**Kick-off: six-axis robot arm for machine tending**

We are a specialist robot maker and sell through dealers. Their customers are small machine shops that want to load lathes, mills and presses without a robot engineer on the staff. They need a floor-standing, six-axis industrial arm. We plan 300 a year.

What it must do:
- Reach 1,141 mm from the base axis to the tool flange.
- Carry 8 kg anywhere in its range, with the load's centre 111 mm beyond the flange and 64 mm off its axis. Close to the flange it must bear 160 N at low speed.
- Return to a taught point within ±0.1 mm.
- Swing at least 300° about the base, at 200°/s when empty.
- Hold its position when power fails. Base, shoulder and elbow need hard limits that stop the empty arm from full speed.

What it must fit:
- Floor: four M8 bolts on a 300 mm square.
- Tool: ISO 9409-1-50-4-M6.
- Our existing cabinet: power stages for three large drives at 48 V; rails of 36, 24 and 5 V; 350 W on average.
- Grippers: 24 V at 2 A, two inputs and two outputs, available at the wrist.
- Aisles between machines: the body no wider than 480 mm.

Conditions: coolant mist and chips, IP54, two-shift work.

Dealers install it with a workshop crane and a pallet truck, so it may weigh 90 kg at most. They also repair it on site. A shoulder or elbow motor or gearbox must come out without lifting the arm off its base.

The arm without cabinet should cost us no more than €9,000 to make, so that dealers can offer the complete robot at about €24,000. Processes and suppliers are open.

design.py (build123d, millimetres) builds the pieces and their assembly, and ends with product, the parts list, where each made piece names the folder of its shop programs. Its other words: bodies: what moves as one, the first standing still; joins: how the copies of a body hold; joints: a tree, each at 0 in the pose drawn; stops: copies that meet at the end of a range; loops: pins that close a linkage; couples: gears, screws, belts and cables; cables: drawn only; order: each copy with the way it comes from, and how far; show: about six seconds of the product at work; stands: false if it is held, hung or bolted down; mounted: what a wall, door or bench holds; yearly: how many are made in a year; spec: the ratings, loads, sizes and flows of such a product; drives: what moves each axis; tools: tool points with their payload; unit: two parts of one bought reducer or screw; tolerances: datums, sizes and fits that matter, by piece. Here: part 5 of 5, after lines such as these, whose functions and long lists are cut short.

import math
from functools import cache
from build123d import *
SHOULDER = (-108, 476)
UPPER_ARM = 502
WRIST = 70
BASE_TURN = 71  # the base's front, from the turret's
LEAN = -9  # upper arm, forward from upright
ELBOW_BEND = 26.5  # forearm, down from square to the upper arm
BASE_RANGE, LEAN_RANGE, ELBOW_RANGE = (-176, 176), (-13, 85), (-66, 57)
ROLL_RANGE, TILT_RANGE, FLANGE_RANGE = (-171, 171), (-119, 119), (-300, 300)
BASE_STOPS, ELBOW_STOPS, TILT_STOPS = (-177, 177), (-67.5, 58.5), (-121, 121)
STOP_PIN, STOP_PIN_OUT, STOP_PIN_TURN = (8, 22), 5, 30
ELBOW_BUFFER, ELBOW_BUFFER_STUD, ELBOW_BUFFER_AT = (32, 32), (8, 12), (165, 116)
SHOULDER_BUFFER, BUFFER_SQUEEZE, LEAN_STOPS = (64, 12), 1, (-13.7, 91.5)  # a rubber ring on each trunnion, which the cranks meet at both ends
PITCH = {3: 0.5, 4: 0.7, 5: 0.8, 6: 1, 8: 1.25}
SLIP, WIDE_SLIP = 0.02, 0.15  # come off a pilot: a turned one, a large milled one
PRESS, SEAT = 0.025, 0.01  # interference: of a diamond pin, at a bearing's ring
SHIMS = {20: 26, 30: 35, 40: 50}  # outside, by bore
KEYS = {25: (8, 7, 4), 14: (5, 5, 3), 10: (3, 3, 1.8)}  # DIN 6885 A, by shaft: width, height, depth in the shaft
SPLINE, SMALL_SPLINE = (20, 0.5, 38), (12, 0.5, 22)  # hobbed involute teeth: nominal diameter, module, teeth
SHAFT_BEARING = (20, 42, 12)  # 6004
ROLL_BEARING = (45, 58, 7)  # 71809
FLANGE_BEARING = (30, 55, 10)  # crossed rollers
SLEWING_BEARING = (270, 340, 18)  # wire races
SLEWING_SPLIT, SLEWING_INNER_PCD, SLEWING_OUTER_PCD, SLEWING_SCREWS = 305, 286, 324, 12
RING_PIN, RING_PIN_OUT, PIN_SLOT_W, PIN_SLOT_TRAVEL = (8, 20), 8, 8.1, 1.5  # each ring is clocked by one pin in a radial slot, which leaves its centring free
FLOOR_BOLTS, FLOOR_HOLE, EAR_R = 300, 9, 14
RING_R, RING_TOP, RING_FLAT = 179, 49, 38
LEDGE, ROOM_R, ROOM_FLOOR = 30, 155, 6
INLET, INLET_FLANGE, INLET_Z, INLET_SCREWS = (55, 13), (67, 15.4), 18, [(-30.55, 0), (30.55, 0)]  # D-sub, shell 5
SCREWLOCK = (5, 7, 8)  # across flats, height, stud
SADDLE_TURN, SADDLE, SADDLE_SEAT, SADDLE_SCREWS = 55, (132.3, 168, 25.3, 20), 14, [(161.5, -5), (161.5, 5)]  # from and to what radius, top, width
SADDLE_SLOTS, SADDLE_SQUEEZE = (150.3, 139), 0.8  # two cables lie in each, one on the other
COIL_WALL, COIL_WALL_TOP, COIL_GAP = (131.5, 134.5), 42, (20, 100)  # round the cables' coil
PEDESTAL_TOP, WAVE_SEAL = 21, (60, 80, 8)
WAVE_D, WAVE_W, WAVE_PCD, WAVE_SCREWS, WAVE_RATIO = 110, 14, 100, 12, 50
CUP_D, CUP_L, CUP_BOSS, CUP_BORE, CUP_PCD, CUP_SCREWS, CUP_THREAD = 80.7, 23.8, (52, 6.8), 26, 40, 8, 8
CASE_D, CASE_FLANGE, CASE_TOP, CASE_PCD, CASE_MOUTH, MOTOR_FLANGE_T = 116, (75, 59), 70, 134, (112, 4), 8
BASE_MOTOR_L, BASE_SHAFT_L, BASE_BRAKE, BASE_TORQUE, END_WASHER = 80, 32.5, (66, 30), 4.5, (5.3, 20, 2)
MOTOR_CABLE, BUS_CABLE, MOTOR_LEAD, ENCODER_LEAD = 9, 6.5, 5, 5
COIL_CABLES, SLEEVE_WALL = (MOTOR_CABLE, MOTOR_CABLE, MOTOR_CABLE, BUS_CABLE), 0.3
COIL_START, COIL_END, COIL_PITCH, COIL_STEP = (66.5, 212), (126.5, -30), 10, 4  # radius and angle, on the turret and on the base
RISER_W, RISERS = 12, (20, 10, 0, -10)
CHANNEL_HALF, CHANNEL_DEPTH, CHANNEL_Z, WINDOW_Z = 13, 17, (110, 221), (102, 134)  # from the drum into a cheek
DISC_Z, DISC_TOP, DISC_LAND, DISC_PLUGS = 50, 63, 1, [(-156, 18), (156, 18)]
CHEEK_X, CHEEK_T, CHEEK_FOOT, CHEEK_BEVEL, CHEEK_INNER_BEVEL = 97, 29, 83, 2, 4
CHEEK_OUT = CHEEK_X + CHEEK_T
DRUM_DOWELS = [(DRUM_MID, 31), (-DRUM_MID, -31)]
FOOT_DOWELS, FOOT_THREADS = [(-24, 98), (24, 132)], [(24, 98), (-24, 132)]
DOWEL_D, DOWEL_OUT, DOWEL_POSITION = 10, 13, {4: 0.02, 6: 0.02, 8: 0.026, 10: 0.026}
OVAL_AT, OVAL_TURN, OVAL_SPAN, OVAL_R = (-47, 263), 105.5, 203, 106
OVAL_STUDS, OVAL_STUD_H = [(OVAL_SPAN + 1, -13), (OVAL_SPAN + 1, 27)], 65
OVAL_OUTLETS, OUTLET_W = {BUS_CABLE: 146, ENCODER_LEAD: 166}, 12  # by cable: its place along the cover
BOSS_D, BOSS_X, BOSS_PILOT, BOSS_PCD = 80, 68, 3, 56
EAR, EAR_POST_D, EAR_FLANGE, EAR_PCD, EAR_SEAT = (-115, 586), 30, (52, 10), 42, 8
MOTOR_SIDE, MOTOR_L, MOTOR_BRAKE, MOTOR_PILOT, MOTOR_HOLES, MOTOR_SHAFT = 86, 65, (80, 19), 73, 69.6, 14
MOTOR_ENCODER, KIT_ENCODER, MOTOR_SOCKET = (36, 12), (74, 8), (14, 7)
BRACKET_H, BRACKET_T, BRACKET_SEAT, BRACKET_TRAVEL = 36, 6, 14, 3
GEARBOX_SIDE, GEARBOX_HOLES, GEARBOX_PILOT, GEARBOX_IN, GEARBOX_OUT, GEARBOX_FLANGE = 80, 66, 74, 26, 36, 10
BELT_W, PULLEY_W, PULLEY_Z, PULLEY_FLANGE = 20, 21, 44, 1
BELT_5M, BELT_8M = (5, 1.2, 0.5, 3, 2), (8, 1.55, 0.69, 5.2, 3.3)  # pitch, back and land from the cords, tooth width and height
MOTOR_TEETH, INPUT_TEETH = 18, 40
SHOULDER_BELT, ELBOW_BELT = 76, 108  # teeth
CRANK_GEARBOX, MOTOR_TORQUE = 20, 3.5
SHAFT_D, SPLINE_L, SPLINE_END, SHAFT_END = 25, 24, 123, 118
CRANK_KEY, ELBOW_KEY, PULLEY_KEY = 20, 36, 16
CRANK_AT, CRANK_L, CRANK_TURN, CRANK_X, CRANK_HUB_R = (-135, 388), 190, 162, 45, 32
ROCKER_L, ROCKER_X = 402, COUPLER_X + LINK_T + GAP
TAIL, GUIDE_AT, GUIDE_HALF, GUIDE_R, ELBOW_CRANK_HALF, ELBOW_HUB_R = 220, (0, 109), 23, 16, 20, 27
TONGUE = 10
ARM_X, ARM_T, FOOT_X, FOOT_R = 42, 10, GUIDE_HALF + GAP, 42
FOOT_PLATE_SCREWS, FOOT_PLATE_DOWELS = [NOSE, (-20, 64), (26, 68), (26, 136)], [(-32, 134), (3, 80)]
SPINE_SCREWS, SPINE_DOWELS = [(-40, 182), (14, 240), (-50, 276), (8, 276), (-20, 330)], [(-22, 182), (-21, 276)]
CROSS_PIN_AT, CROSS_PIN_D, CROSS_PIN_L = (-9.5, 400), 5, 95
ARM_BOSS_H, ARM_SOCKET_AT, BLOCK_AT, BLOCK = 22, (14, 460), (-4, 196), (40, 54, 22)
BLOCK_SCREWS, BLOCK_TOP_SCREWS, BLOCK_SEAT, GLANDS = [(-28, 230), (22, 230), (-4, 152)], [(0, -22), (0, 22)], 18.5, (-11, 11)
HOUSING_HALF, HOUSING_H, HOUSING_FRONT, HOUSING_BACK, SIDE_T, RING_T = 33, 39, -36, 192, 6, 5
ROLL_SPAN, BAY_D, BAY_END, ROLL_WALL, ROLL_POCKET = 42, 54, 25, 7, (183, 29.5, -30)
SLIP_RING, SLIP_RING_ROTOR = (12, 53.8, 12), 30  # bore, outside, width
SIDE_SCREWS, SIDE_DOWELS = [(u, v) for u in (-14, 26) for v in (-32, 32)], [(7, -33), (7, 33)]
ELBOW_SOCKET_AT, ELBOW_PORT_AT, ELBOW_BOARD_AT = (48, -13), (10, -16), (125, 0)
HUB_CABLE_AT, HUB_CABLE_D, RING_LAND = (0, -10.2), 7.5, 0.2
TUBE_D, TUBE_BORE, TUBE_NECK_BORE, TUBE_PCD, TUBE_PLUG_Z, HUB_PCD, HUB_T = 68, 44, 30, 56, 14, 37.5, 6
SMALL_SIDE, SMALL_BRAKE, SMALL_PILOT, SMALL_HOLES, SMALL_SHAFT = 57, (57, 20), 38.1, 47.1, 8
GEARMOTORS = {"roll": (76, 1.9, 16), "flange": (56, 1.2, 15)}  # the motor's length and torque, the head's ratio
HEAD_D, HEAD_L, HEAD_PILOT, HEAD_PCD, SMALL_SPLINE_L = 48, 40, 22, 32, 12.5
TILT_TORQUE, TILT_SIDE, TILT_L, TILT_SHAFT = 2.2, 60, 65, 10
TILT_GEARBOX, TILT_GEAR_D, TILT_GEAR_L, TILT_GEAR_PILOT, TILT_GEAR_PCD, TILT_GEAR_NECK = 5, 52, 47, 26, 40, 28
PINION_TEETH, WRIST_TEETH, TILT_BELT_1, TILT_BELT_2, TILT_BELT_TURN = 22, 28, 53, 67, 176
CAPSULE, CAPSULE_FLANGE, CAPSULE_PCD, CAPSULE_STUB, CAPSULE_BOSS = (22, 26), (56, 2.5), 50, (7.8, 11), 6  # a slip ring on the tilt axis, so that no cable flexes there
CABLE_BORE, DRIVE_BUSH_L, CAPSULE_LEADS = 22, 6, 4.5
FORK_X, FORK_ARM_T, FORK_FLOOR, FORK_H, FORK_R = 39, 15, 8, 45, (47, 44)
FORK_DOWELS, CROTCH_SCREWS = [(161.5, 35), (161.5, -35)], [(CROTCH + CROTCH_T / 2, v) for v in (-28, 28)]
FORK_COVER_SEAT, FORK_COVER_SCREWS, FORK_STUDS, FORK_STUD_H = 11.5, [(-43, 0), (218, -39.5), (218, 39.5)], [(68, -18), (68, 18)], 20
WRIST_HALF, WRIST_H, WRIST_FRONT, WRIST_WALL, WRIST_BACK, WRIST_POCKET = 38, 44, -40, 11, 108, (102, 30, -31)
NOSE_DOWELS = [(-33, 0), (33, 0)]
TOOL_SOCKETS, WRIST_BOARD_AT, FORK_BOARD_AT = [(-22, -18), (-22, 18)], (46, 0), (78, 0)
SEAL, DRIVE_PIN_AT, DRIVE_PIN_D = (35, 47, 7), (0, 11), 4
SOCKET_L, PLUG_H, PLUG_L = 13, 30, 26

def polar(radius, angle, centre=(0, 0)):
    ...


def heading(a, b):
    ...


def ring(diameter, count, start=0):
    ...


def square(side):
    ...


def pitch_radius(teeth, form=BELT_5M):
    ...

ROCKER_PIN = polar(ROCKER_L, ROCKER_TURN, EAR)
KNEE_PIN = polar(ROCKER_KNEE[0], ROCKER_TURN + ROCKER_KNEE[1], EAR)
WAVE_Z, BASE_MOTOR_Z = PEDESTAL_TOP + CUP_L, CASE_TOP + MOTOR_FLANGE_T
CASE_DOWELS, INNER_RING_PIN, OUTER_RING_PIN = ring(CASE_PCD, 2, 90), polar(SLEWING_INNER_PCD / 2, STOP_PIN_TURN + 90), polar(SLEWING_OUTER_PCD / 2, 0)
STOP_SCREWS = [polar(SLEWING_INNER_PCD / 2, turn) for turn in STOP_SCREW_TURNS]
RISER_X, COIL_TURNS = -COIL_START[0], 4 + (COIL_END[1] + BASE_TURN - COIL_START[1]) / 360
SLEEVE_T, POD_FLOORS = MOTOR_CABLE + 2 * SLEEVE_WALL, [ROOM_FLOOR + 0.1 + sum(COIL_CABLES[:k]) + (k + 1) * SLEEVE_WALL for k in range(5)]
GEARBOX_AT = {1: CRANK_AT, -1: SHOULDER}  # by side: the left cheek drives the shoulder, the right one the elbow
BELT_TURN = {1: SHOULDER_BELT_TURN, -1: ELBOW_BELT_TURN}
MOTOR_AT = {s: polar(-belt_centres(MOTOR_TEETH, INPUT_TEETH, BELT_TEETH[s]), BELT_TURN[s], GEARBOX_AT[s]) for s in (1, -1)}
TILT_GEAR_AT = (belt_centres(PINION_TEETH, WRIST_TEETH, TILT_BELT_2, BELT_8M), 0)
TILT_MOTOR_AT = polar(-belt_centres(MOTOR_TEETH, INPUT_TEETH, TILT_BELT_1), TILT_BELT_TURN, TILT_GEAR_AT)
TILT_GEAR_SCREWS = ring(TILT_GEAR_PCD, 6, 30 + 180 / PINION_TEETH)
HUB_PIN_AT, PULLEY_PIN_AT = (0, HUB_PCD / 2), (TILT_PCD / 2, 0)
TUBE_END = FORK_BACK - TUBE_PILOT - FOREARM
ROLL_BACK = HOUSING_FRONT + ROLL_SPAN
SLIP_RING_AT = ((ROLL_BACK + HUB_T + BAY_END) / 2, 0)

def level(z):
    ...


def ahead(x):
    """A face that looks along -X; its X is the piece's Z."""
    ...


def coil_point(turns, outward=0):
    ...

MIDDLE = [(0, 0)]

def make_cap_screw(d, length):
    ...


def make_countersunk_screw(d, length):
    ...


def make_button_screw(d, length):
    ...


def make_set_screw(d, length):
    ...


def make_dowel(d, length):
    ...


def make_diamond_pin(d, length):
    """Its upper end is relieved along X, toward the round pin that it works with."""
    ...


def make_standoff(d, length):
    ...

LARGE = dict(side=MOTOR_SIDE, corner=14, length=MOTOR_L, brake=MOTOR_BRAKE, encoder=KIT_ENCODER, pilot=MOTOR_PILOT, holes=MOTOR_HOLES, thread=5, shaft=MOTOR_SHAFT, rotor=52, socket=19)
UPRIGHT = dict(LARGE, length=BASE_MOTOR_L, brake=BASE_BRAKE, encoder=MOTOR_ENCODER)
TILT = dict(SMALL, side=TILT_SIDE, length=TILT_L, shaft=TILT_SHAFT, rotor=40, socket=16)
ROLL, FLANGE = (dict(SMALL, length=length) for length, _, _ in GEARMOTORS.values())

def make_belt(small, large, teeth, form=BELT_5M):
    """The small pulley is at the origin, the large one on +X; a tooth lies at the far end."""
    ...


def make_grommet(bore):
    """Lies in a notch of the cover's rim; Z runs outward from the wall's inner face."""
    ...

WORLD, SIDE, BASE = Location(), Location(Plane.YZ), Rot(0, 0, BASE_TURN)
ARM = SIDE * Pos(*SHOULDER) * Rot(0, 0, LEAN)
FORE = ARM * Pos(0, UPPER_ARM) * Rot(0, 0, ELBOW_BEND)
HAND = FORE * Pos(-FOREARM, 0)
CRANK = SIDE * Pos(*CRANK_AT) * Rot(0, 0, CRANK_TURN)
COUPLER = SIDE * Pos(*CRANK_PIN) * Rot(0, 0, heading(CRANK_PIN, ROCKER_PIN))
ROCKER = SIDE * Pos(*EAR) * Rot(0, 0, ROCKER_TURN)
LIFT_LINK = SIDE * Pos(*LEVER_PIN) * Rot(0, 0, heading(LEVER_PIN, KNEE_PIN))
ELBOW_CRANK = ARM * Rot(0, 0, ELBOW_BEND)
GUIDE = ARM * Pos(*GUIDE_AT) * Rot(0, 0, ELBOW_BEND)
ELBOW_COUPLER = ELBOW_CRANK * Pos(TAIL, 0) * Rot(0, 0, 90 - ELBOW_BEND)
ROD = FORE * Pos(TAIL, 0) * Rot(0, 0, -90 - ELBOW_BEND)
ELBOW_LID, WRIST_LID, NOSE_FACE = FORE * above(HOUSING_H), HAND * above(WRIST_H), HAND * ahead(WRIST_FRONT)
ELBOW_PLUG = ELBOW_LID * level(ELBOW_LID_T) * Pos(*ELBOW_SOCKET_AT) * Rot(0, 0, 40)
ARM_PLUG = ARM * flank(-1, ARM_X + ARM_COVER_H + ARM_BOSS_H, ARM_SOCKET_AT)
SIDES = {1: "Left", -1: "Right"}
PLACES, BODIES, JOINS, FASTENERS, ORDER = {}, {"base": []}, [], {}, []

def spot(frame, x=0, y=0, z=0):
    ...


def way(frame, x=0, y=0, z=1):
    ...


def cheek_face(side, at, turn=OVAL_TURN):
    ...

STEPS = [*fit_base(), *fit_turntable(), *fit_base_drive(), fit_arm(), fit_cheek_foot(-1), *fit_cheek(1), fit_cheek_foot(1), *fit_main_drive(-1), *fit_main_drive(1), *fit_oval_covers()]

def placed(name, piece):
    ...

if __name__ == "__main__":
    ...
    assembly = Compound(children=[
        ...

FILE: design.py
        *placed("Elbow belt", make_belt(MOTOR_TEETH, INPUT_TEETH, ELBOW_BELT)),  # Elbow belt
        *placed("Shoulder belt", make_belt(MOTOR_TEETH, INPUT_TEETH, SHOULDER_BELT)),  # Shoulder belt
        *placed("Cover standoff", make_standoff(4, OVAL_STUD_H)),  # Cover standoff
        *placed("Grommet 6.5", make_grommet(BUS_CABLE)),  # Grommet 6.5
        *placed("Grommet 5", make_grommet(ENCODER_LEAD)),  # Grommet 5
        *placed("Button screw M3x6, patch lock", make_button_screw(3, 6)),  # Button screw M3x6, patch lock
        *placed("Button screw M8x12, patch lock", make_button_screw(8, 12)),  # Button screw M8x12, patch lock
        *placed("Cap screw M3x8", make_cap_screw(3, 8)),  # Cap screw M3x8
        *placed("Cap screw M3x12", make_cap_screw(3, 12)),  # Cap screw M3x12
        *placed("Cap screw M3x20", make_cap_screw(3, 20)),  # Cap screw M3x20
        *placed("Cap screw M3x25", make_cap_screw(3, 25)),  # Cap screw M3x25
        *placed("Cap screw M3x35", make_cap_screw(3, 35)),  # Cap screw M3x35
        *placed("Cap screw M3x40", make_cap_screw(3, 40)),  # Cap screw M3x40
        *placed("Cap screw M4x6, patch lock", make_cap_screw(4, 6)),  # Cap screw M4x6, patch lock
        *placed("Cap screw M4x10, patch lock", make_cap_screw(4, 10)),  # Cap screw M4x10, patch lock
        *placed("Cap screw M4x12", make_cap_screw(4, 12)),  # Cap screw M4x12
        *placed("Cap screw M4x16", make_cap_screw(4, 16)),  # Cap screw M4x16
        *placed("Cap screw M4x20", make_cap_screw(4, 20)),  # Cap screw M4x20
        *placed("Cap screw M4x60, patch lock", make_cap_screw(4, 60)),  # Cap screw M4x60, patch lock
        *placed("Cap screw M5x12, patch lock", make_cap_screw(5, 12)),  # Cap screw M5x12, patch lock
        *placed("Cap screw M5x14", make_cap_screw(5, 14)),  # Cap screw M5x14
        *placed("Cap screw M5x16", make_cap_screw(5, 16)),  # Cap screw M5x16
        *placed("Cap screw M5x20", make_cap_screw(5, 20)),  # Cap screw M5x20
        *placed("Cap screw M5x25", make_cap_screw(5, 25)),  # Cap screw M5x25
        *placed("Cap screw M5x50", make_cap_screw(5, 50)),  # Cap screw M5x50
        *placed("Cap screw M6x16, patch lock", make_cap_screw(6, 16)),  # Cap screw M6x16, patch lock
        *placed("Cap screw M6x20", make_cap_screw(6, 20)),  # Cap screw M6x20
        *placed("Cap screw M6x25", make_cap_screw(6, 25)),  # Cap screw M6x25
        *placed("Cap screw M6x35", make_cap_screw(6, 35)),  # Cap screw M6x35
        *placed("Cap screw M8x20", make_cap_screw(8, 20)),  # Cap screw M8x20
        *placed("Cap screw M8x35", make_cap_screw(8, 35)),  # Cap screw M8x35
        *placed("Countersunk screw M3x8", make_countersunk_screw(3, 8)),  # Countersunk screw M3x8
        *placed("Countersunk screw M3x10", make_countersunk_screw(3, 10)),  # Countersunk screw M3x10
        *placed("Countersunk screw M4x12", make_countersunk_screw(4, 12)),  # Countersunk screw M4x12
        *placed("Countersunk screw M4x16", make_countersunk_screw(4, 16)),  # Countersunk screw M4x16
        *placed("Countersunk screw M4x20", make_countersunk_screw(4, 20)),  # Countersunk screw M4x20
        *placed("Countersunk screw M5x16", make_countersunk_screw(5, 16)),  # Countersunk screw M5x16
        *placed("Countersunk screw M5x20, patch lock", make_countersunk_screw(5, 20)),  # Countersunk screw M5x20, patch lock
        *placed("Countersunk screw M6x20", make_countersunk_screw(6, 20)),  # Countersunk screw M6x20
        *placed("Countersunk screw M6x25, patch lock", make_countersunk_screw(6, 25)),  # Countersunk screw M6x25, patch lock
        *placed("Countersunk screw M8x20, patch lock", make_countersunk_screw(8, 20)),  # Countersunk screw M8x20, patch lock
        *placed("Countersunk screw M8x25", make_countersunk_screw(8, 25)),  # Countersunk screw M8x25
        *placed("Diamond pin 4x10", make_diamond_pin(4, 10)),  # Diamond pin 4x10
        *placed("Diamond pin 4x12", make_diamond_pin(4, 12)),  # Diamond pin 4x12
        *placed("Diamond pin 6x12", make_diamond_pin(6, 12)),  # Diamond pin 6x12
        *placed("Diamond pin 6x14", make_diamond_pin(6, 14)),  # Diamond pin 6x14
        *placed("Diamond pin 8x20", make_diamond_pin(8, 20)),  # Diamond pin 8x20
        *placed("Diamond pin 10x24", make_diamond_pin(10, 24)),  # Diamond pin 10x24
        *placed("Diamond pin 10x40", make_diamond_pin(10, 40)),  # Diamond pin 10x40
        *placed("Dowel 4x10", make_dowel(4, 10)),  # Dowel 4x10
        *placed("Dowel 6x12", make_dowel(6, 12)),  # Dowel 6x12
        *placed("Dowel 6x14", make_dowel(6, 14)),  # Dowel 6x14
        *placed("Dowel 8x20", make_dowel(8, 20)),  # Dowel 8x20
        *placed("Dowel 10x24", make_dowel(10, 24)),  # Dowel 10x24
        *placed("Dowel 10x40", make_dowel(10, 40)),  # Dowel 10x40
        *placed("Set screw M4x4, patch lock", make_set_screw(4, 4)),  # Set screw M4x4, patch lock
        *placed("Set screw M4x6, patch lock", make_set_screw(4, 6)),  # Set screw M4x6, patch lock
        *placed("Set screw M4x16, patch lock", make_set_screw(4, 16)),  # Set screw M4x16, patch lock
        *placed("Set screw M4x20, patch lock", make_set_screw(4, 20)),  # Set screw M4x20, patch lock
        *placed("Set screw M6x6, patch lock", make_set_screw(6, 6)),  # Set screw M6x6, patch lock
        *placed("Set screw M6x10, patch lock", make_set_screw(6, 10)),  # Set screw M6x10, patch lock
        *placed("Set screw M6x30, patch lock", make_set_screw(6, 30)),  # Set screw M6x30, patch lock
        *placed("Set screw M8x12, patch lock", make_set_screw(8, 12)),  # Set screw M8x12, patch lock
        *placed("Set screw M8x16, patch lock", make_set_screw(8, 16)),  # Set screw M8x16, patch lock
    ])


# ---- Product
def made(material, finish, *names):
    return {name: {"folder": name.lower().replace(" ", "_"), "material": material, "finish": finish} for name in names}


def bought(unit, material, finish, grams, threads=()):
    return {"bought": unit, "material": material, "finish": finish, "grams": grams, **({"threads": list(threads)} if threads else {})}


def thread(d, start, end, male=False, pitch=None):
    return {"male": male, "d": d, "pitch": pitch or PITCH[d], "from": list(start), "to": list(end)}


def tapped(d, points, z0, z1):
    return [thread(d, (*p, z0), (*p, z1)) for p in points]


def wrist_motor(frame, motor, torque):
    return f"NEMA {frame} x {motor['length']} closed-loop stepper motor {torque} N m, 36 V 2.8 A, with 24 V brake 2 N m and battery-free multi-turn absolute encoder"


def main_motor(motor, torque):
    return f"NEMA 34 x {motor['length']} closed-loop stepper motor {torque} N m, 48 V 6 A, with 24 V brake 4 N m and battery-free multi-turn absolute encoder"


def motor_pieces(kind, unit, motor, grams, shaft_threads=()):
    return {f"{kind} stator": bought(unit, "steel", "black paint", grams[0], tapped(motor["thread"], square(motor["holes"]), 0, -10)),
            f"{kind} rotor": bought(unit, "steel", "steel", grams[1], shaft_threads), f"{kind} brake": bought(unit, "steel", "zinc steel", grams[2]),
            f"{kind} encoder": bought(unit, "PC", "black plastic", grams[3])}


def gearmotor_pieces(axis, motor, grams):
    _, torque, ratio = GEARMOTORS[axis]
    kind, unit = f"{axis.capitalize()} gearmotor", f"{wrist_motor(23, motor, torque)}, and planetary gearbox {ratio}:1 with hollow output, broached to order for {SMALL_SPLINE[2]} teeth of module {SMALL_SPLINE[1]}"
    return {**motor_pieces(kind, unit, motor, grams), f"{kind} output": bought(unit, "steel", "steel", 60),
            f"{kind} planetary head": bought(unit, "steel", "zinc steel", 360, tapped(4, ring(HEAD_PCD, 4, 45), 0, -11))}


def gearbox_pieces(kind, unit, grams, threads=()):
    return {f"{kind} gearbox housing": bought(unit, "steel", "zinc steel", grams[0], threads),
            f"{kind} gearbox output": bought(unit, "steel", "steel", grams[1]), f"{kind} gearbox input": bought(unit, "steel", "steel", grams[2])}


def bearing_pieces(kind, unit, grams, finish="ground steel"):
    return {f"{kind} bearing {part} ring": {"bought": unit, "finish": "blackened steel"} if grams is None else bought(unit, "bearing steel", finish, share * grams) for part, share in (("outer", 0.6), ("inner", 0.4))}


def pulley_piece(teeth, bore, material, grams, form=BELT_5M):
    return bought(f"timing pulley HTD {form[0]}M, {teeth} teeth, {BELT_W} mm belt, bore {bore}, keyway", material, material.split()[0], grams,
                  [thread(4, (-bore / 2, 0, PULLEY_W / 2), (form[2] + form[4] + 0.1 - pitch_radius(teeth, form), 0, PULLEY_W / 2))])


def belt_piece(teeth, form=BELT_5M, kind="HTD 5M", newtons=360):
    length = teeth * form[0]
    return bought(f"timing belt {kind}, {BELT_W} wide, endless, {length} long, glass-fibre cords, {newtons} N", "rubber", "black rubber", round(length * form[0] / 72))


def key_piece(shaft, length):
    width, height, _ = KEYS[shaft]
    return {f"Key {width}x{height}x{length}": bought(f"parallel key DIN6885 A {width} x {height} x {length}", "steel C45", "steel", round(width * height * length / 135, 1))}


def standoff_piece(d, length, grams):
    return bought(f"male-female hexagon standoff M{d} x {length} + 6", "brass", "brass", grams, [thread(d, (0, 0, 0), (0, 0, -6), True), thread(d, (0, 0, length), (0, 0, length - 9))])


def socket_piece(d, kind, grams, *threads):
    return bought(f"circular connector M{d} {kind}, panel, sealed", "brass", "blackened steel", grams, [thread(d, (0, 0, z0), (0, 0, z1), True, 1) for z0, z1 in ((0, 2 - d), *threads)])


def pinned(d, points, *depths, side=1):
    """Dowel holes are held to a close position."""
    return [{"at": [x, side * y, z], "d": d, "position": DOWEL_POSITION[d]} for x, y in points for z in depths]


def placed_faces(within, *points):
    return [{"at": list(p), "place": within} for p in points]


def hinge(name, on, frame, moves=None, span=None, pose=0):
    return {"name": name, "type": "hinge", "on": on, "moves": moves or name, "at": spot(frame), "axis": way(frame), **({"range": [end - pose for end in span]} if span else {})}


def loop(bodies, frame):
    return {"between": bodies, "at": spot(frame), "axis": way(frame)}


def nth(name, body):
    """The copy of a piece that moves with that body."""
    return next(c for c in BODIES[body] if c.rsplit("-", 1)[0] == name)


def drive_train(axis, output, kind, ratio, motor_pulley="Motor pulley", belt_name=None):
    return [{"follows": f"{axis} input", "drive": output, "ratio": ratio, "between": [nth(f"{kind} gearbox input", f"{axis} input"), nth(f"{kind} gearbox output", output)], "unit": True},
            {"follows": f"{axis} rotor", "drive": f"{axis} input", "ratio": INPUT_TEETH / MOTOR_TEETH, "between": [nth(motor_pulley, f"{axis} rotor"), nth("Input pulley", f"{axis} input")],
             "belt": f"{belt_name or axis.capitalize()} belt-1"}]


def drive(axis, kind, torque, speed, efficiency=0.9, **more):
    """torque: the motor's, times its gearing."""
    rotor, peak = nth(f"{kind} rotor", f"{axis} rotor"), efficiency * torque
    return {"joint": axis, "by": [rotor.replace("rotor", "stator"), rotor], "rated": round(LASTING * peak), "peak": round(peak), "speed": speed, "brake": True, **more}


def on(body, frame, *points):
    """Points of a cable, each with the way that it runs there."""
    return [[body, spot(frame, *p), way(frame, *(v / math.hypot(*d) for v in d))] for p, d in points]


def cable(d, *runs):
    return {"d": d, "finish": "black rubber", "through": [p for run in runs for p in run]}


def base_coil(k, lane):
    """From the inlet under the saddle, two by two; inside the wall the inner pair climbs onto the outer, and all four run clockwise through the sleeve."""
    d, inner, y, bend = COIL_CABLES[k], k // 2, RISERS[k], 3 * COIL_CABLES[k]
    slot, tucked, layer = SADDLE_SLOTS[inner], COIL_END[0] - (MOTOR_CABLE + 0.3) * inner, POD_FLOORS[k] + d / 2
    z = ROOM_FLOOR + d / 2 + (MOTOR_CABLE - SADDLE_SQUEEZE / 2) * (k % 2)
    clockwise = lambda r, turn, height: ((*polar(r, turn), height), (*polar(1, turn - 90), 0))
    lead_in = [((lane, RING_R - 14, (3 * INLET_Z + z) / 4), (0, -1, 0)), ((lane + 9, 144.5 - 3 * inner, (INLET_Z + 2 * z) / 3), (0.9, -1, (z - INLET_Z) / 25)), ((lane + 30, 135.5 - 6 * inner, z), (1, -0.1, 0)),
               clockwise(slot, SADDLE_TURN + 5, z), clockwise(slot, SADDLE_TURN - 4, z), clockwise(tucked, COIL_GAP[0], z if inner else layer), clockwise(tucked, COIL_END[1] + 20, layer)]
    along = lambda n: [a - b for a, b in zip(coil_point(n - 0.01), coil_point(n + 0.01))]
    coil = [((*coil_point(n), layer), (*along(n), 0)) for n in (COIL_TURNS * (1 - step / 36) for step in range(37))]
    bent = lambda a: Vector(-math.sqrt(RISER_X**2 - min(max(y, 0) - bend + polar(bend, a)[1], 0) ** 2), y - bend + polar(bend, a)[1], layer + bend - polar(bend, a)[0])
    rise = [(tuple(bent(a)), tuple(bent(a + 1) - bent(a - 1))) for a in (0, 45, 90)[inner:]] + [((RISER_X, y, CASE_TOP), (0, 0, 1))]
    return on("base", BASE, *lead_in) + on("turret", WORLD, *coil, *rise)


def into_cheek(side, y):
    """Through the drum's wall, up the channel and out under the oval cover."""
    x = side * (CHEEK_X + CHANNEL_DEPTH - 6.5)
    return on("turret", WORLD, ((x, y, 148), (0, 0, 1)), ((x, y, 185), (0, 0, 1)))


def under_cover(side, *points):
    return on("turret", SIDE * Pos(*OVAL_AT) * Rot(0, 0, OVAL_TURN), *(((x, y, side * z), (dx, dy, side * dz)) for (x, y, z), (dx, dy, dz) in points))


def to_motor(side):
    socket = cheek_face(side, MOTOR_AT[side], BELT_TURN[side]) * Pos(0, -side * (MOTOR_SIDE / 2 + MOTOR_SOCKET[1]), BRACKET_H - LARGE["socket"])
    return under_cover(side, ((-56, -29, 112), (1, -0.4, 0.5))) + on("turret", socket, ((-28, -side * 30, -6), (1, 0, 0.4)), ((0, 0, 0), (0, side, 0)))

def to_arm(d, k):
    """Out of the right oval cover, and in a loop of 560 that hangs behind it, outside the linkage, to a gland. With the arm right forward, the way over the ear takes 470."""
    x, v, u, z = OVAL_OUTLETS[d], BLOCK_AT[1] + GLANDS[k], 14 - 28 * k, CHEEK_OUT + OUTLET_W / 2
    return (under_cover(-1, ((x, -OVAL_R + 8, z), (0, -1, 0)), ((x, -OVAL_R - 8, z), (0, -1, 0)))
            + on("turret", WORLD, ((-142, 60 + 12 * k, 405 + 12 * k), (-0.2, 0.2, -1)), ((-146, 66 + 12 * k, 355 + 12 * k), (0, 0, -1)), ((-124, 68 + 12 * k, 330 + 12 * k), (1, 0, 0)),
                 ((-102, 66 + 12 * k, 358 + 12 * k), (0, -0.1, 1)), ((-116, 44 + 12 * k, 530), (0, -0.1, 1)))
            + on("upper arm", WORLD, ((-102, 36 + 18 * k, 615 + 12 * k), (0.3, -0.4, 1)))
            + on("upper arm", ARM, ((50, v, -77), (-1, 0, 0)), ((9, v, -77), (-1, 0, 0)), ((-3 - 7 * k, BLOCK_AT[1] - 2 + 4 * k, -66 + 2 * k), (-0.2 - 0.3 * k, 1 - 0.7 * k, 0.9)), ((5 - 19 * k, 219 - 5 * k, -57 + k), (0.3 - 0.3 * k, 1, 0)),
                 ((u, 290, -57), (0, 1, 0)), ((u, 410, -57), (0, 1, 0))))


def to_gearmotor(body, frame, board_at, top, face, motor):
    socket = face + HEAD_L + motor["length"] + SMALL_BRAKE[1] + MOTOR_ENCODER[1] / 2
    return on(body, frame, ((board_at[0] + 27, top - 4, 0), (1, 0, 0)), ((socket, MOTOR_ENCODER[0] / 2 + MOTOR_SOCKET[1], 0), (0, -1, 0)))


# Supply, all from the cabinet through the inlet connector. Its stop button cuts the brake rails at once, and the 48 V and 36 V rails 0.1 s later, when every brake has fallen in.
# At a loss of power its capacitors bridge that time. The 24 V and 5 V of the logic stay on.
#   48 V 3 x 6 A   phases of the base, shoulder and elbow motors, from the cabinet's drivers; one hybrid cable each (4 x 0.75, brake pair, two screened pairs)
#   36 V 4 A       wrist drives: inlet, right cheek, first gland, arm socket, elbow lid, then from driver board to driver board, through the slip rings of roll and tilt.
#                  The cabinet's braking resistor stays on this rail after a stop
#   24 V 1 A       wrist brakes, on cores of their own, which a falling wrist can't feed; each board switches its own brake, and has a suppressor that lets it fall in fast.
#                  They take two 0.5 A signal pins of each M12 connector in parallel; the two cores are joined behind the elbow lid's socket
#   24 V 3 A       logic and encoders of the three boards, and the tool sockets. The wrist's cable has 4 x 0.5 for the two rails and four signal cores: two for the brakes, two for RS-485
#   5 V 0.2 A      the axis encoders: each cheek's in the cable of that side's motor, and the elbow's on from the right one through the second gland
#   Roll motor, brake and encoder: board under the elbow lid. Tilt: board in the right fork arm. Flange and both M8 sockets: board under the wrist lid.
#   Each wrist motor has a lead for phases and brake, and a thin one for its encoder, which lies beside it and isn't drawn
#   Each M8 socket has 24 V, 0 V, an input (on from 11 V) and an output of 1 A, all from that board's tool plug; the two share 2.5 A behind a resettable fuse.
#   In the tilt's slip ring, two ways carry 36 V, two 24 V and three their return.
#   Each rail is fused in the cabinet, and the inlet's shell earths the base. Every lead ends in a keyed plug, which isn't drawn
CABLES = [
    cable(MOTOR_CABLE, base_coil(0, 17),
          on("turret", WORLD, ((-64, 46, 94), (0.2, 1, 0.2)), ((-32, 82, 97), (1, 0, 0)), ((0, MOTOR_SIDE / 2 + MOTOR_SOCKET[1], BASE_MOTOR_Z + UPRIGHT["socket"]), (0, -1, 0)))),
    cable(MOTOR_CABLE, base_coil(1, 7),
          on("turret", WORLD, ((-66, 14, 98), (0, 0.3, 1)), ((-56, 44, 126), (0.6, 1, 0.3)), ((0, 70, 124), (1, 0, -0.2)), ((48, 46, 106), (0.4, -1, -0.2)), ((64, 12, 105), (0.8, -1, 0.2)),
             ((88, 0, 116), (1, -0.1, 0.7))), into_cheek(1, 0), to_motor(1)),
    cable(MOTOR_CABLE, base_coil(2, -19), on("turret", WORLD, ((RISER_X, 0, 88), (-0.05, 0, 1)), ((-CHEEK_X + 10, -6, 116), (-1, -0.15, 0.65))), into_cheek(-1, -7), to_motor(-1)),
    cable(BUS_CABLE, base_coil(3, -9), on("turret", WORLD, ((-59, -9, 98), (0.1, 0.15, 1)), ((-74, 0, 120), (-1, 0.35, 0.3)), ((-92, 2, 124), (-1, 0, 0.45))), into_cheek(-1, 2),
          under_cover(-1, ((-40, -50, 109), (1, -0.6, 0)), ((10, -72, 110), (1, 0, 0)), ((100, -66, 118), (1, 0.1, 0.2))),
          to_arm(BUS_CABLE, 0), on("upper arm", ARM, ((ARM_SOCKET_AT[0], ARM_SOCKET_AT[1], -77), (0, 0, -1)))),
    cable(ENCODER_LEAD, under_cover(-1, ((28, -22, 134), (1, -0.2, 0)), ((80, -24, 134), (1, 0.3, 0)), ((122, 51, 133), (1, 0, 0)))),
    cable(ENCODER_LEAD, under_cover(1, ((36, -20, 134), (1, -0.2, 0)), ((160, -22, 133), (1, 0.2, 0)), ((200, 2, 133), (1, 0, 0)))),
    cable(ENCODER_LEAD, under_cover(-1, ((166, 51, 133), (1, 0, 0)), ((177, 36, 138), (0, -1, 0.1)), ((166, -50, 134), (0, -1, 0))), to_arm(ENCODER_LEAD, 1),
          on("upper arm", ARM, ((0, UPPER_ARM - 22, -59), (0, 1, 0)))),
    cable(BUS_CABLE, on("upper arm", ARM_PLUG, ((PLUG_L, 0, PLUG_H), (1, 0, 0))), on("upper arm", WORLD, ((-120, 100, 945), (0, 1, 0.7))),
          on("elbow housing", WORLD, ((-112, 138, 1045), (0.2, -0.1, 1)), ((-45, 60, 1094), (0.65, -0.75, -0.1))), on("elbow housing", ELBOW_PLUG, ((PLUG_L, 0, PLUG_H), (-1, 0, 0)))),
    cable(BUS_CABLE, on("elbow housing", FORE, ((ELBOW_SOCKET_AT[0] + 6, 42, -ELBOW_SOCKET_AT[1]), (1, -0.2, 0)), ((ELBOW_BOARD_AT[0] - 30, 39, 10), (1, 0, 0)))),
    cable(MOTOR_LEAD, to_gearmotor("elbow housing", FORE, ELBOW_BOARD_AT, HOUSING_H + 4, BAY_END + ROLL_WALL, ROLL)),
    cable(BUS_CABLE, on("elbow housing", FORE, ((ELBOW_BOARD_AT[0] - 30, 39, -7), (-1, 0, 0)), ((BAY_END + 16, 42, -2), (-1, 0, 0.1)), ((SLIP_RING_AT[0], SLIP_RING[1] / 2 - 3, 0), (0, -1, 0)))),
    cable(BUS_CABLE, on("fork", FORE, ((ROLL_BACK + HUB_T + 0.5, HUB_CABLE_AT[1], 0), (-1, 0, 0)), ((-20, HUB_CABLE_AT[1], 0), (-1, 0, 0)), ((TUBE_END + 40, 6, 0), (-1, 0, 0))),
          on("fork", HAND, ((270, 16, 0), (-1, 0.7, 0)), ((257, 26.5, 0), (-1, 0.8, 0)), ((238, 33, 0), (-1, 0, 0)), ((200, 31, -8), (-1, -0.3, -0.4)), ((178, 23, -18), (-1, -0.2, -0.6)),
             ((146, 19.5, -42.5), (-1, 0, -0.5)), ((133, 19.5, -45.3), (-1, 0, 0)), ((FORK_BOARD_AT[0] + 33, 15, -53), (-1, -0.4, -0.6)))),
    cable(MOTOR_LEAD, on("fork", HAND, ((FORK_BOARD_AT[0] + 33, 9, -54), (1, 0.3, 0.6)), ((132, 12.5, -45), (1, 0, 0)), ((146, 12.5, -43), (1, 0.1, 0.3)), ((172, 18, -33), (1, 0.2, 0.3)),
                         ((198, 29, -26), (1, 0.3, 0.2)), ((TILT_MOTOR_AT[0] - 7, 30, TILT["socket"] - FORK_X), (1, 0, 0)))),
    cable(CAPSULE_LEADS, on("fork", HAND, ((FORK_BOARD_AT[0] - 30, 8, -56), (-1, -0.1, -0.3)), ((CAPSULE[0] / 2, 0, -72), (-1, 0, 0)))),
    cable(CAPSULE_LEADS, on("wrist", HAND, ((0, 0, CAPSULE_STUB[1] - FORK_X - FORK_FLOOR - CAPSULE_BOSS), (0, 0, 1)), ((-1.5, 14, -25), (-0.1, 1, 0.35)), ((-1, 28, -20), (0.25, 1, 0.3)),
                            ((WRIST_BOARD_AT[0] - 30, 42, -10), (1, 0, 0)))),
    cable(MOTOR_LEAD, to_gearmotor("wrist", HAND, WRIST_BOARD_AT, WRIST_H + 2, WRIST_FRONT + WRIST_WALL, FLANGE)),
    *(cable(3, on("wrist", HAND, ((WRIST_BOARD_AT[0] - 30, 44, y / 3), (-1, 0, 0)), ((w + 10, 41, y), (-1, 0, 0)), ((w, 50, y), (0, 1, 0)))) for w, y in TOOL_SOCKETS)]


BLACK, TURQUOISE = "black anodised", "#1fbfbf plastic"
WAVE_RATED, WAVE_EFFICIENCY = 76, 0.75  # N m for its full life; it bears 216 at starts and stops
WAVE_GEAR = f"strain wave reducer, cup component set 32, {WAVE_RATIO} to 1, {WAVE_RATED} N m"
SLIP_RING_UNIT = "through-bore slip ring 12 x 54 x 12, pancake, 4 ways 5 A and 3 signal ways"
CAPSULE_UNIT = "capsule slip ring 22 x 26 with flange, 12 gold ways of 2 A"
LASTING = 0.75  # the share of its torque that a shut-in motor gives all day
BELT_RATIO = INPUT_TEETH / MOTOR_TEETH
LINKAGE_RATIO = 2.04  # shoulder crank to upper arm, at its least; the pivots are sized for its greatest, 4.5
SLEWING_RING = "wire-race slewing bearing 270 x 340 x 19, sealed, static 110 kN"
both = lambda *names: [f"{side} {name}" for name in names for side in SIDES.values()]
CLOSE_SIZES = {
    "Base": [{"at": [0, 0, PEDESTAL_TOP + 1.5], "d": CUP_BORE - SLIP, "size": "h7", "position": 0.04}, {"at": [0, 0, LEDGE + 8], "d": SLEWING_BEARING[1] + WIDE_SLIP, "position": 0.08}]
    + placed_faces(0.05, (0, SLEWING_OUTER_PCD / 2, LEDGE), (*polar(CUP_PCD / 2, 180 / CUP_SCREWS), PEDESTAL_TOP)),
    "Turntable": pinned(DOWEL_D, DRUM_DOWELS, DISC_TOP - 5),
    "Drum": pinned(DOWEL_D, DRUM_DOWELS, DISC_TOP + 5) + [hole for y, z in FOOT_DOWELS for s in SIDES for hole in pinned(DOWEL_D, [(s * (CHEEK_X - 5), y)], z)],
    "Arm spine": pinned(8, SPINE_DOWELS, ARM_X - 5, 5 - ARM_X), "Elbow housing": pinned(6, SIDE_DOWELS, HOUSING_HALF - 4, 4 - HOUSING_HALF),
    "Fork body": pinned(6, FORK_DOWELS, FORK_X - 4, 4 - FORK_X), "Wrist body": pinned(4, [(WRIST_FRONT + 3, 0)], *(z for z, _ in NOSE_DOWELS)), "Wrist nose": pinned(4, NOSE_DOWELS, 3),
    "Roll hub": pinned(DRIVE_PIN_D, [HUB_PIN_AT], 3), "Forearm tube": pinned(DRIVE_PIN_D, [HUB_PIN_AT], 3 - ROLL_SPAN),
    "Flange shaft": pinned(DRIVE_PIN_D, [DRIVE_PIN_AT], -1.5), "Tool flange": pinned(DRIVE_PIN_D, [DRIVE_PIN_AT], 4),
    **{f"{name} {piece}": pinned(d, points, z, side=side) for side, name in SIDES.items() for piece, d, points, z in (
        ("arm side", 8, SPINE_DOWELS + FOOT_PLATE_DOWELS, 5), ("foot plate", 8, FOOT_PLATE_DOWELS, ARM_X - FOOT_X - 5),
        ("elbow side", 6, SIDE_DOWELS, 3), ("fork arm", 6, FORK_DOWELS, 3))}}
for side, name in SIDES.items():  # a cheek's seats are bored with its dowel holes, in one set-up
    CLOSE_SIZES[f"{name} cheek"] = [{"at": [x, side * y, 1.5], "d": d, "size": "H7", "position": 0.06} for (x, y), d in (
        *((at, DOWEL_D) for at in FOOT_DOWELS), (SHOULDER, BOSS_D), (CRANK_AT, BOSS_D if side > 0 else SHAFT_BEARING[1] - SEAT), (EAR, EAR_FLANGE[0]))]
for name, at, z in (("Base", OUTER_RING_PIN, LEDGE - 4), ("Turntable", INNER_RING_PIN, DISC_Z + 4)):  # the flanks of the pin's slot
    CLOSE_SIZES[name] += placed_faces(0.03, *((*polar(s * PIN_SLOT_W / 2, heading((0, 0), at) + 90, at), z) for s in (1, -1)))
CLOSE_SIZES["Gear case"] = [{"at": [0, 0, z], "d": d, "size": "H7"} for z, d in ((CASE_TOP - 2, CASE_MOUTH[0]), (WAVE_Z + 5, WAVE_D + SLIP))]
CLOSE_SIZES["Motor flange"] = [{"at": [0, 0, -2], "d": CASE_MOUTH[0] - SLIP, "size": "h6"}, {"at": [0, 0, 6], "d": MOTOR_PILOT + SLIP, "size": "H7"}]
CLOSE_SIZES["Drum"] += placed_faces(0.03, *((s * CHEEK_X, 0, 80) for s in SIDES))
CLOSE_SIZES["Arm spine"] += placed_faces(0.03, *((-22, 274, s * ARM_X) for s in SIDES))
CLOSE_SIZES["Fork body"] += placed_faces(0.03, *((200, 42, s * FORK_X) for s in SIDES))
CLOSE_SIZES["Elbow housing"] += placed_faces(0.03, *((80, -34, s * HOUSING_HALF) for s in SIDES))
CLOSE_SIZES["Guide rocker"] = placed_faces(0.03, *((60, 0, s * GUIDE_HALF) for s in SIDES))
CLOSE_SIZES["Wrist nose"] += placed_faces(0.03, (0, FLANGE_BEARING[1] / 2 - 2, FLANGE_BEARING[2]), (0, WRIST_H - 8, RING_LAND))
for name, r in (("Inner spacer", 23.5), ("Outer spacer", 27.5)):
    CLOSE_SIZES[name] = placed_faces(0.008, (r, 0, 0), (r, 0, ROLL_SPAN - 2 * ROLL_BEARING[2]))
DATUMS = {f"{name} cheek": [[0, side * 83, 0], *([x + d / 2, side * y, 1.5] for (x, y), d in ((FOOT_DOWELS[0], DOWEL_D), (SHOULDER, BOSS_D)))] for side, name in SIDES.items()}

product = {
    "name": "Six-axis industrial robot arm",
    "yearly": 300,
    "pieces": {
        **made("aluminium 6061-T6", BLACK, "Base", "Base panel", "Turntable", "Drum", "Coil anchor", "Gear case", "Motor flange", "Drum lid", "Encoder cap", "Motor bracket", "Motor cap", "Bearing boss", "Gearbox cartridge",
               "Coupler web", "Rocker tie", "Arm spine", "Elbow housing", "Elbow lid", "Bearing ring", "Fork body", "Fork end plate", "Wrist body", "Wrist nose", "Wrist lid",
               *both("cheek", "arm side", "foot plate", "fork arm")),
        **made("aluminium 7075-T6", BLACK, "Cable saddle", "Ear post", "Lift link", "Elbow crank", "Elbow coupler", "Guide rocker", "Rear rod", "Tool flange", *both("crank", "coupler side", "rocker", "elbow side")),
        **made("aluminium 7075-T6", "grey anodised", "Forearm tube", "Trunnion"),
        **made("aluminium 6061-T6", "aluminium", "Magnet holder"),
        **made("steel C45", "ground steel", "Outer spacer", "Inner spacer"),
        **made("steel C45", "blackened steel", "Motor slide"),
        **made("aluminium 5052-H32", BLACK, "Front web", "Cable plate"),
        **made("alloy steel 42CrMo4", "steel", "Roll hub", "Flange shaft"),
        **made("alloy steel 42CrMo4", "blackened steel", "Stop striker", "Shoulder crank shaft", "Elbow crank shaft", "Link pin", "Crank pin", "Lever pin", "Bearing cap", "Rod axle"),
        **made("ABS", TURQUOISE, *both("oval cover", "arm cover", "fork cover")),
        **made("aluminium 6061-T6", "#1fbfbf paint", "Cable block"),
        **made("foam", "black rubber", "Elbow gasket", "Wrist gasket", "Fork gasket", "Drum gasket", "Oval gasket", "Arm gasket", "Block gasket"),  # closed-cell EPDM, sticky on one side
        **made("FR4", "green plastic", "Driver board"),
        **motor_pieces("Main motor", main_motor(LARGE, MOTOR_TORQUE), LARGE, (1500, 600, 550, 60)),
        **motor_pieces("Base motor", main_motor(UPRIGHT, BASE_TORQUE), UPRIGHT, (1750, 700, 600, 40), tapped(5, MIDDLE, BASE_SHAFT_L, BASE_SHAFT_L - 14)),
        **motor_pieces("Tilt motor", wrist_motor(24, TILT, TILT_TORQUE), TILT, (750, 320, 280, 30)),
        **gearmotor_pieces("roll", ROLL, (720, 330, 280, 30)), **gearmotor_pieces("flange", FLANGE, (480, 220, 280, 30)),
        **gearbox_pieces("Crank", f"planetary gearbox size 80, {CRANK_GEARBOX}:1, hollow output broached to order for {SPLINE[2]} teeth of module {SPLINE[1]}, 190 N m peak, 240 N m at an emergency stop", (1500, 250, 150)),
        **gearbox_pieces("Tilt", f"planetary gearbox size 52, {TILT_GEARBOX}:1, input shaft in a neck, 30 N m peak", (520, 140, 150), tapped(4, TILT_GEAR_SCREWS, 0, -10)),
        **{name: bought(WAVE_GEAR, "steel", "steel", grams) for name, grams in (("Circular spline", 445), ("Flexspline", 178), ("Wave generator", 267))},
        "Wave seal": bought("rotary shaft seal 60 x 80 x 8", "rubber NBR", "black rubber", 25), "End washer": bought("washer 5.3 x 20 x 2", "steel", "zinc steel", 4.6),
        "Slip ring stator": bought(SLIP_RING_UNIT, "PC", "black plastic", 35), "Slip ring rotor": bought(SLIP_RING_UNIT, "PC", "black plastic", 15),
        "Tilt slip ring stator": bought(CAPSULE_UNIT, "PC", "black plastic", 22), "Tilt slip ring rotor": bought(CAPSULE_UNIT, "PC", "black plastic", 5),
        "Drive bush": bought("rubber bush 7.6 x 22.2 x 6, 60 Shore A", "rubber NBR", "black rubber", 2.5),
        "Slewing outer ring": bought(SLEWING_RING, "aluminium 7075", BLACK, 1100, tapped(6, ring(SLEWING_OUTER_PCD, SLEWING_SCREWS, 15), 0, SLEWING_BEARING[2])),
        "Slewing inner ring": bought(SLEWING_RING, "aluminium 7075", BLACK, 950, tapped(8, STOP_SCREWS, 0, SLEWING_BEARING[2])),
        **bearing_pieces("Link", "BEARING 6001", None), **bearing_pieces("Shaft", "BEARING 6004", None), **bearing_pieces("Rod", "flanged ball bearing F6001-2RS, 12 x 28 x 8, static 2.4 kN", 23, "blackened steel"),
        **bearing_pieces("Rocker", "double-row angular contact ball bearing 3004-2RS, 20 x 42 x 16, static 9.6 kN", 90, "blackened steel"),
        **bearing_pieces("Lever", "double-row angular contact ball bearing 3002-2RS, 15 x 32 x 13, static 5.4 kN", 43, "blackened steel"),
        **bearing_pieces("Shoulder", "ball bearing 6908-2RS, 40 x 62 x 12, static 10 kN", 110), **bearing_pieces("Elbow", "ball bearing 6904-2RS, 20 x 37 x 9, static 3.7 kN", 37),
        **bearing_pieces("Roll", "angular contact ball bearing 71809-2RS, paired back to back, 45 x 58 x 7, static 7.8 kN", 39), **bearing_pieces("Tilt", "ball bearing 6806-2RS, 30 x 42 x 7, static 3.65 kN", 25),
        **bearing_pieces("Flange", "crossed roller bearing RB 3010 UU, 30 x 55 x 10, static 8.36 kN", 120),
        "Flange seal": bought("shaft seal 35 x 47 x 7", "rubber NBR", "black rubber", 8),
        "Motor pulley": pulley_piece(MOTOR_TEETH, MOTOR_SHAFT, "steel", 70), "Input pulley": pulley_piece(INPUT_TEETH, MOTOR_SHAFT, "aluminium 7075", 150),
        "Tilt motor pulley": pulley_piece(MOTOR_TEETH, TILT_SHAFT, "steel", 85), "Tilt pinion": pulley_piece(PINION_TEETH, MOTOR_SHAFT, "steel", 330, BELT_8M),
        "Wrist pulley": bought(f"timing pulley HTD 8M, {WRIST_TEETH} teeth, {BELT_W} mm belt, flange mounted", "aluminium 7075", "aluminium", 190),
        "Shoulder belt": belt_piece(SHOULDER_BELT), "Elbow belt": belt_piece(ELBOW_BELT),
        "First tilt belt": belt_piece(TILT_BELT_1), "Second tilt belt": belt_piece(TILT_BELT_2, BELT_8M, "8M, high-torque", 1300),
        "Axis encoder": bought("on-axis magnetic absolute encoder 17 bit, potted, 5 V 30 mA", "PC", "black plastic", 22),
        "Encoder magnet": bought("encoder magnet 6 x 3, magnetised across its diameter", "neodymium", "nickel", 0.6),
        "Inlet connector": bought("sealed D-sub panel connector, 50 turned pins, 125 V 7.5 A", "zinc", "blackened steel", 40),
        "Screwlock": bought("D-sub female screwlock 4-40, M3 stud", "steel", "nickel", 1.3, [thread(3, (0, 0, 0), (0, 0, -SCREWLOCK[2]), True)]),
        "Coil sleeve": bought("flat cable sleeve with four pods, 9.6 x 35, by the metre", "TPU", "black rubber", 140),
        "Base buffer": bought("polyurethane buffer bar 15 x 18 x 127, 95 Shore A", "TPU", "black rubber", 41),
        "Stop pin": bought(f"hardened dowel pin {STOP_PIN[0]} m6 x {STOP_PIN[1]}, ISO 8734", "steel", "ground steel", 8.6),
        "M12 socket": socket_piece(12, "Y, 4 power and 4 signal pins, 50 V 6 A", 14, (3, SOCKET_L)), "M8 socket": socket_piece(8, "A, 4 pins, 30 V 3 A", 6),
        "Blanking plug": bought("blanking plug M8 x 1", "brass", "blackened steel", 3, [thread(8, (0, 0, 0), (0, 0, -5), True, 1)]),
        "Socket nut": bought("panel nut M12 x 1", "brass", "nickel", 2, [thread(12, (0, 0, 0), (0, 0, 3), pitch=1)]),
        "Angled plug": bought("circular cable plug M12 Y, 4 power and 4 signal pins, angled, 50 V 6 A", "TPU", "black plastic", 20, [thread(12, (0, 0, 5), (0, 0, SOCKET_L), pitch=1)]),
        "Cable gland": {"bought": "GLAND M12", "finish": "black plastic"},
        "Riser grommet": bought("split four-way cable grommet, 12 x 46", "rubber EPDM", "black rubber", 4),
        **{f"Grommet {d}": bought(f"slide-in edge grommet for a {d} mm cable", "rubber EPDM", "black rubber", 1) for d in OVAL_OUTLETS},
        "Stop sleeve": bought("buffer sleeve 10 x 13 x 5, 90 Shore A", "TPU", "black rubber", 0.3),
        "Shoulder buffer": bought("buffer ring 44 x 64 x 12, 90 Shore A", "TPU", "black rubber", 18),
        "Elbow buffer": bought("polyurethane buffer 32 x 32, 95 Shore A, on a steel plate with an M8 x 12 stud", "TPU", "black rubber", 48,
                               [thread(ELBOW_BUFFER_STUD[0], (0, 0, 0), (0, 0, -ELBOW_BUFFER_STUD[1]), True)]),
        "Cover standoff": standoff_piece(4, OVAL_STUD_H, 21), "Fork standoff": standoff_piece(3, FORK_STUD_H, 4),
        **key_piece(SHAFT_D, CRANK_KEY), **key_piece(SHAFT_D, ELBOW_KEY), **key_piece(MOTOR_SHAFT, PULLEY_KEY), **key_piece(TILT_SHAFT, PULLEY_KEY),
        "Cross pin": bought(f"hardened dowel pin {CROSS_PIN_D} m6 x {CROSS_PIN_L}, ISO 8734", "steel", "blackened steel", 15),
        **{f"Shim {bore}": bought(f"shim ring DIN 988, {bore} x {outside}, 0.2 to 0.8 thick as picked", "steel", "steel", round((outside**2 - bore**2) / 325, 1)) for bore, outside in SHIMS.items()},
        "Spacer sleeve": bought("spacer sleeve 12 x 17 x 5", "steel", "blackened steel", 4),
        "Sealing washer": bought("sealing washer 3.1 x 6 x 0.5", "PA6", "black plastic", 0.01),
        "Slide washer": bought("heavy washer DIN 7349, 4.3 x 12 x 1.6", "steel", "zinc steel", 1.2),
        **FASTENERS},
    "bodies": BODIES,
    "joins": JOINS,
    "joints": [
        hinge("base", "base", level(LEDGE + 10), "turret", BASE_RANGE, -BASE_TURN),
        hinge("shoulder", "turret", ARM, "upper arm", LEAN_RANGE, LEAN),
        hinge("elbow", "upper arm", FORE, "elbow housing", ELBOW_RANGE, ELBOW_BEND),
        hinge("roll", "elbow housing", FORE * ahead(HOUSING_FRONT + ROLL_SPAN / 2), "fork", ROLL_RANGE),
        hinge("tilt", "fork", HAND, "wrist", TILT_RANGE),
        hinge("flange", "wrist", NOSE_FACE, "flange", FLANGE_RANGE),
        hinge("rocker", "turret", ROCKER), hinge("shoulder crank", "turret", CRANK), hinge("coupler", "shoulder crank", COUPLER),
        *(hinge(f"{name.lower()} lift link", "upper arm", LIFT_LINK * level(side * (ARM_X + ARM_T + 5))) for side, name in SIDES.items()),
        hinge("guide rocker", "upper arm", GUIDE), hinge("rear rod", "elbow housing", ROD),
        hinge("elbow crank", "turret", ELBOW_CRANK), *(hinge(f"{name.lower()} elbow coupler", "elbow crank", ELBOW_COUPLER * level(side * (TONGUE + 5))) for side, name in SIDES.items()),
        hinge("base rotor", "turret", level(BASE_MOTOR_Z)),
        *(hinge(f"{axis} {part}", "turret", SIDE * Pos(*at[side], side * (CHEEK_OUT + GEARBOX_FLANGE))) for side, axis in ((1, "shoulder"), (-1, "elbow")) for part, at in (("input", GEARBOX_AT), ("rotor", MOTOR_AT))),
        hinge("roll rotor", "elbow housing", FORE * ahead(BAY_END + ROLL_WALL + HEAD_L)), hinge("flange rotor", "wrist", HAND * ahead(WRIST_FRONT + WRIST_WALL + HEAD_L)),
        hinge("tilt output", "fork", HAND * Pos(*TILT_GEAR_AT, FORK_X)), hinge("tilt input", "fork", HAND * Pos(*TILT_GEAR_AT, -FORK_X)), hinge("tilt rotor", "fork", HAND * Pos(*TILT_MOTOR_AT))],
    "stops": [
        *({"joint": "base", "at": at + BASE_TURN, "between": ["Stop pin-1", "Stop striker-1"]} for at in BASE_STOPS),
        *({"joint": "elbow", "at": at - ELBOW_BEND, "between": [lever, f"Elbow buffer-{k + 1}"]} for k, (at, lever) in enumerate(zip(ELBOW_STOPS, ("Elbow housing-1", "Guide rocker-1")))),
        *({"joint": "tilt", "at": at, "between": [nth("Stop sleeve", "wrist"), "Right fork arm-1"]} for at in TILT_STOPS),
        *({"joint": "shoulder", "at": at - LEAN, "between": ["Left crank-1", "Shoulder buffer-2"]} for at in LEAN_STOPS)],
    "loops": [
        *(loop(["rocker", f"{name.lower()} lift link"], SIDE * Pos(*KNEE_PIN, side * (ROCKER_X + 4))) for side, name in SIDES.items()),
        loop(["rocker", "coupler"], SIDE * Pos(*ROCKER_PIN)),
        loop(["rear rod", "guide rocker"], GUIDE * Pos(TAIL, 0)), *(loop([f"{name.lower()} elbow coupler", "guide rocker"], GUIDE * Pos(TAIL, 0, side * (TONGUE + 5))) for side, name in SIDES.items())],

    "couples": [
        {"follows": "base rotor", "drive": "base", "ratio": WAVE_RATIO, "between": ["Wave generator-1", "Flexspline-1"], "unit": True},
        *drive_train("shoulder", "shoulder crank", "Crank", CRANK_GEARBOX), *drive_train("elbow", "elbow crank", "Crank", CRANK_GEARBOX),
        *({"follows": f"{axis} rotor", "drive": axis, "ratio": ratio, "between": [f"{axis.capitalize()} gearmotor {part}-1" for part in ("rotor", "output")], "unit": True}
          for axis, (_, _, ratio) in GEARMOTORS.items()),
        {"follows": "tilt output", "drive": "tilt", "between": ["Tilt pinion-1", "Wrist pulley-1"], "belt": "Second tilt belt-1"},
        *drive_train("tilt", "tilt output", "Tilt", TILT_GEARBOX, "Tilt motor pulley", "First tilt")],
    "drives": [  # torques at low speed, speeds without load; a stepper doesn't give both at once
        drive("base", "Base motor", BASE_TORQUE * WAVE_RATIO, 225, WAVE_EFFICIENCY, rated=WAVE_RATED),
        drive("shoulder", "Main motor", MOTOR_TORQUE * BELT_RATIO * CRANK_GEARBOX * LINKAGE_RATIO, 95),
        drive("elbow", "Main motor", MOTOR_TORQUE * BELT_RATIO * CRANK_GEARBOX, 280, **{"with": "shoulder"}),
        drive("roll", "Roll gearmotor", math.prod(GEARMOTORS["roll"][1:]), 980),
        drive("tilt", "Tilt motor", TILT_TORQUE * BELT_RATIO * TILT_GEARBOX * WRIST_TEETH / PINION_TEETH, 880),
        drive("flange", "Flange gearmotor", math.prod(GEARMOTORS["flange"][1:]), 1150)],
    "tools": [{"on": "Tool flange-1", "at": spot(HAND, -WRIST), "payload_kg": 8}],  # nominal, 111 out and 64 off the axis; 16 at the peak, close to the flange
    "cables": CABLES,
    "order": ORDER + STEPS,
    "show": [
        {"move": {"base": 35, "shoulder": 55, "elbow": -15, "tilt": 30}, "seconds": 1.4},
        {"move": {"shoulder": 20, "elbow": -45, "flange": 180}, "seconds": 1},
        {"move": {"base": -85, "roll": 160, "tilt": -60}, "seconds": 1.4},
        {"move": {"shoulder": 65, "elbow": -10, "roll": 0, "tilt": 20, "flange": -150}, "seconds": 1.2},
        {"move": {"base": 0, "shoulder": 0, "elbow": 0, "tilt": 0, "flange": 0}, "seconds": 1.4}],
    "tolerances": {name: {"general": "ISO 2768-mK", "features": features, **({"datums": DATUMS[name]} if name in DATUMS else {})} for name, features in CLOSE_SIZES.items()}
    | {"together": [["Turntable", "Gear case"]]},
    "stands": False,
    "mounted": ["Base-1"],
    "spec": {"grams": 70000, "volts": 48, "watts": 350, "ip": 54, "loads": [{"on": "Tool flange-1", "newtons": 160, "way": [0, 0, -1]}],  # the peak payload
             "mates": [["Tool flange-1", "PCD 50"], ["Base-1", f"holes {FLOOR_BOLTS}"]]},
}
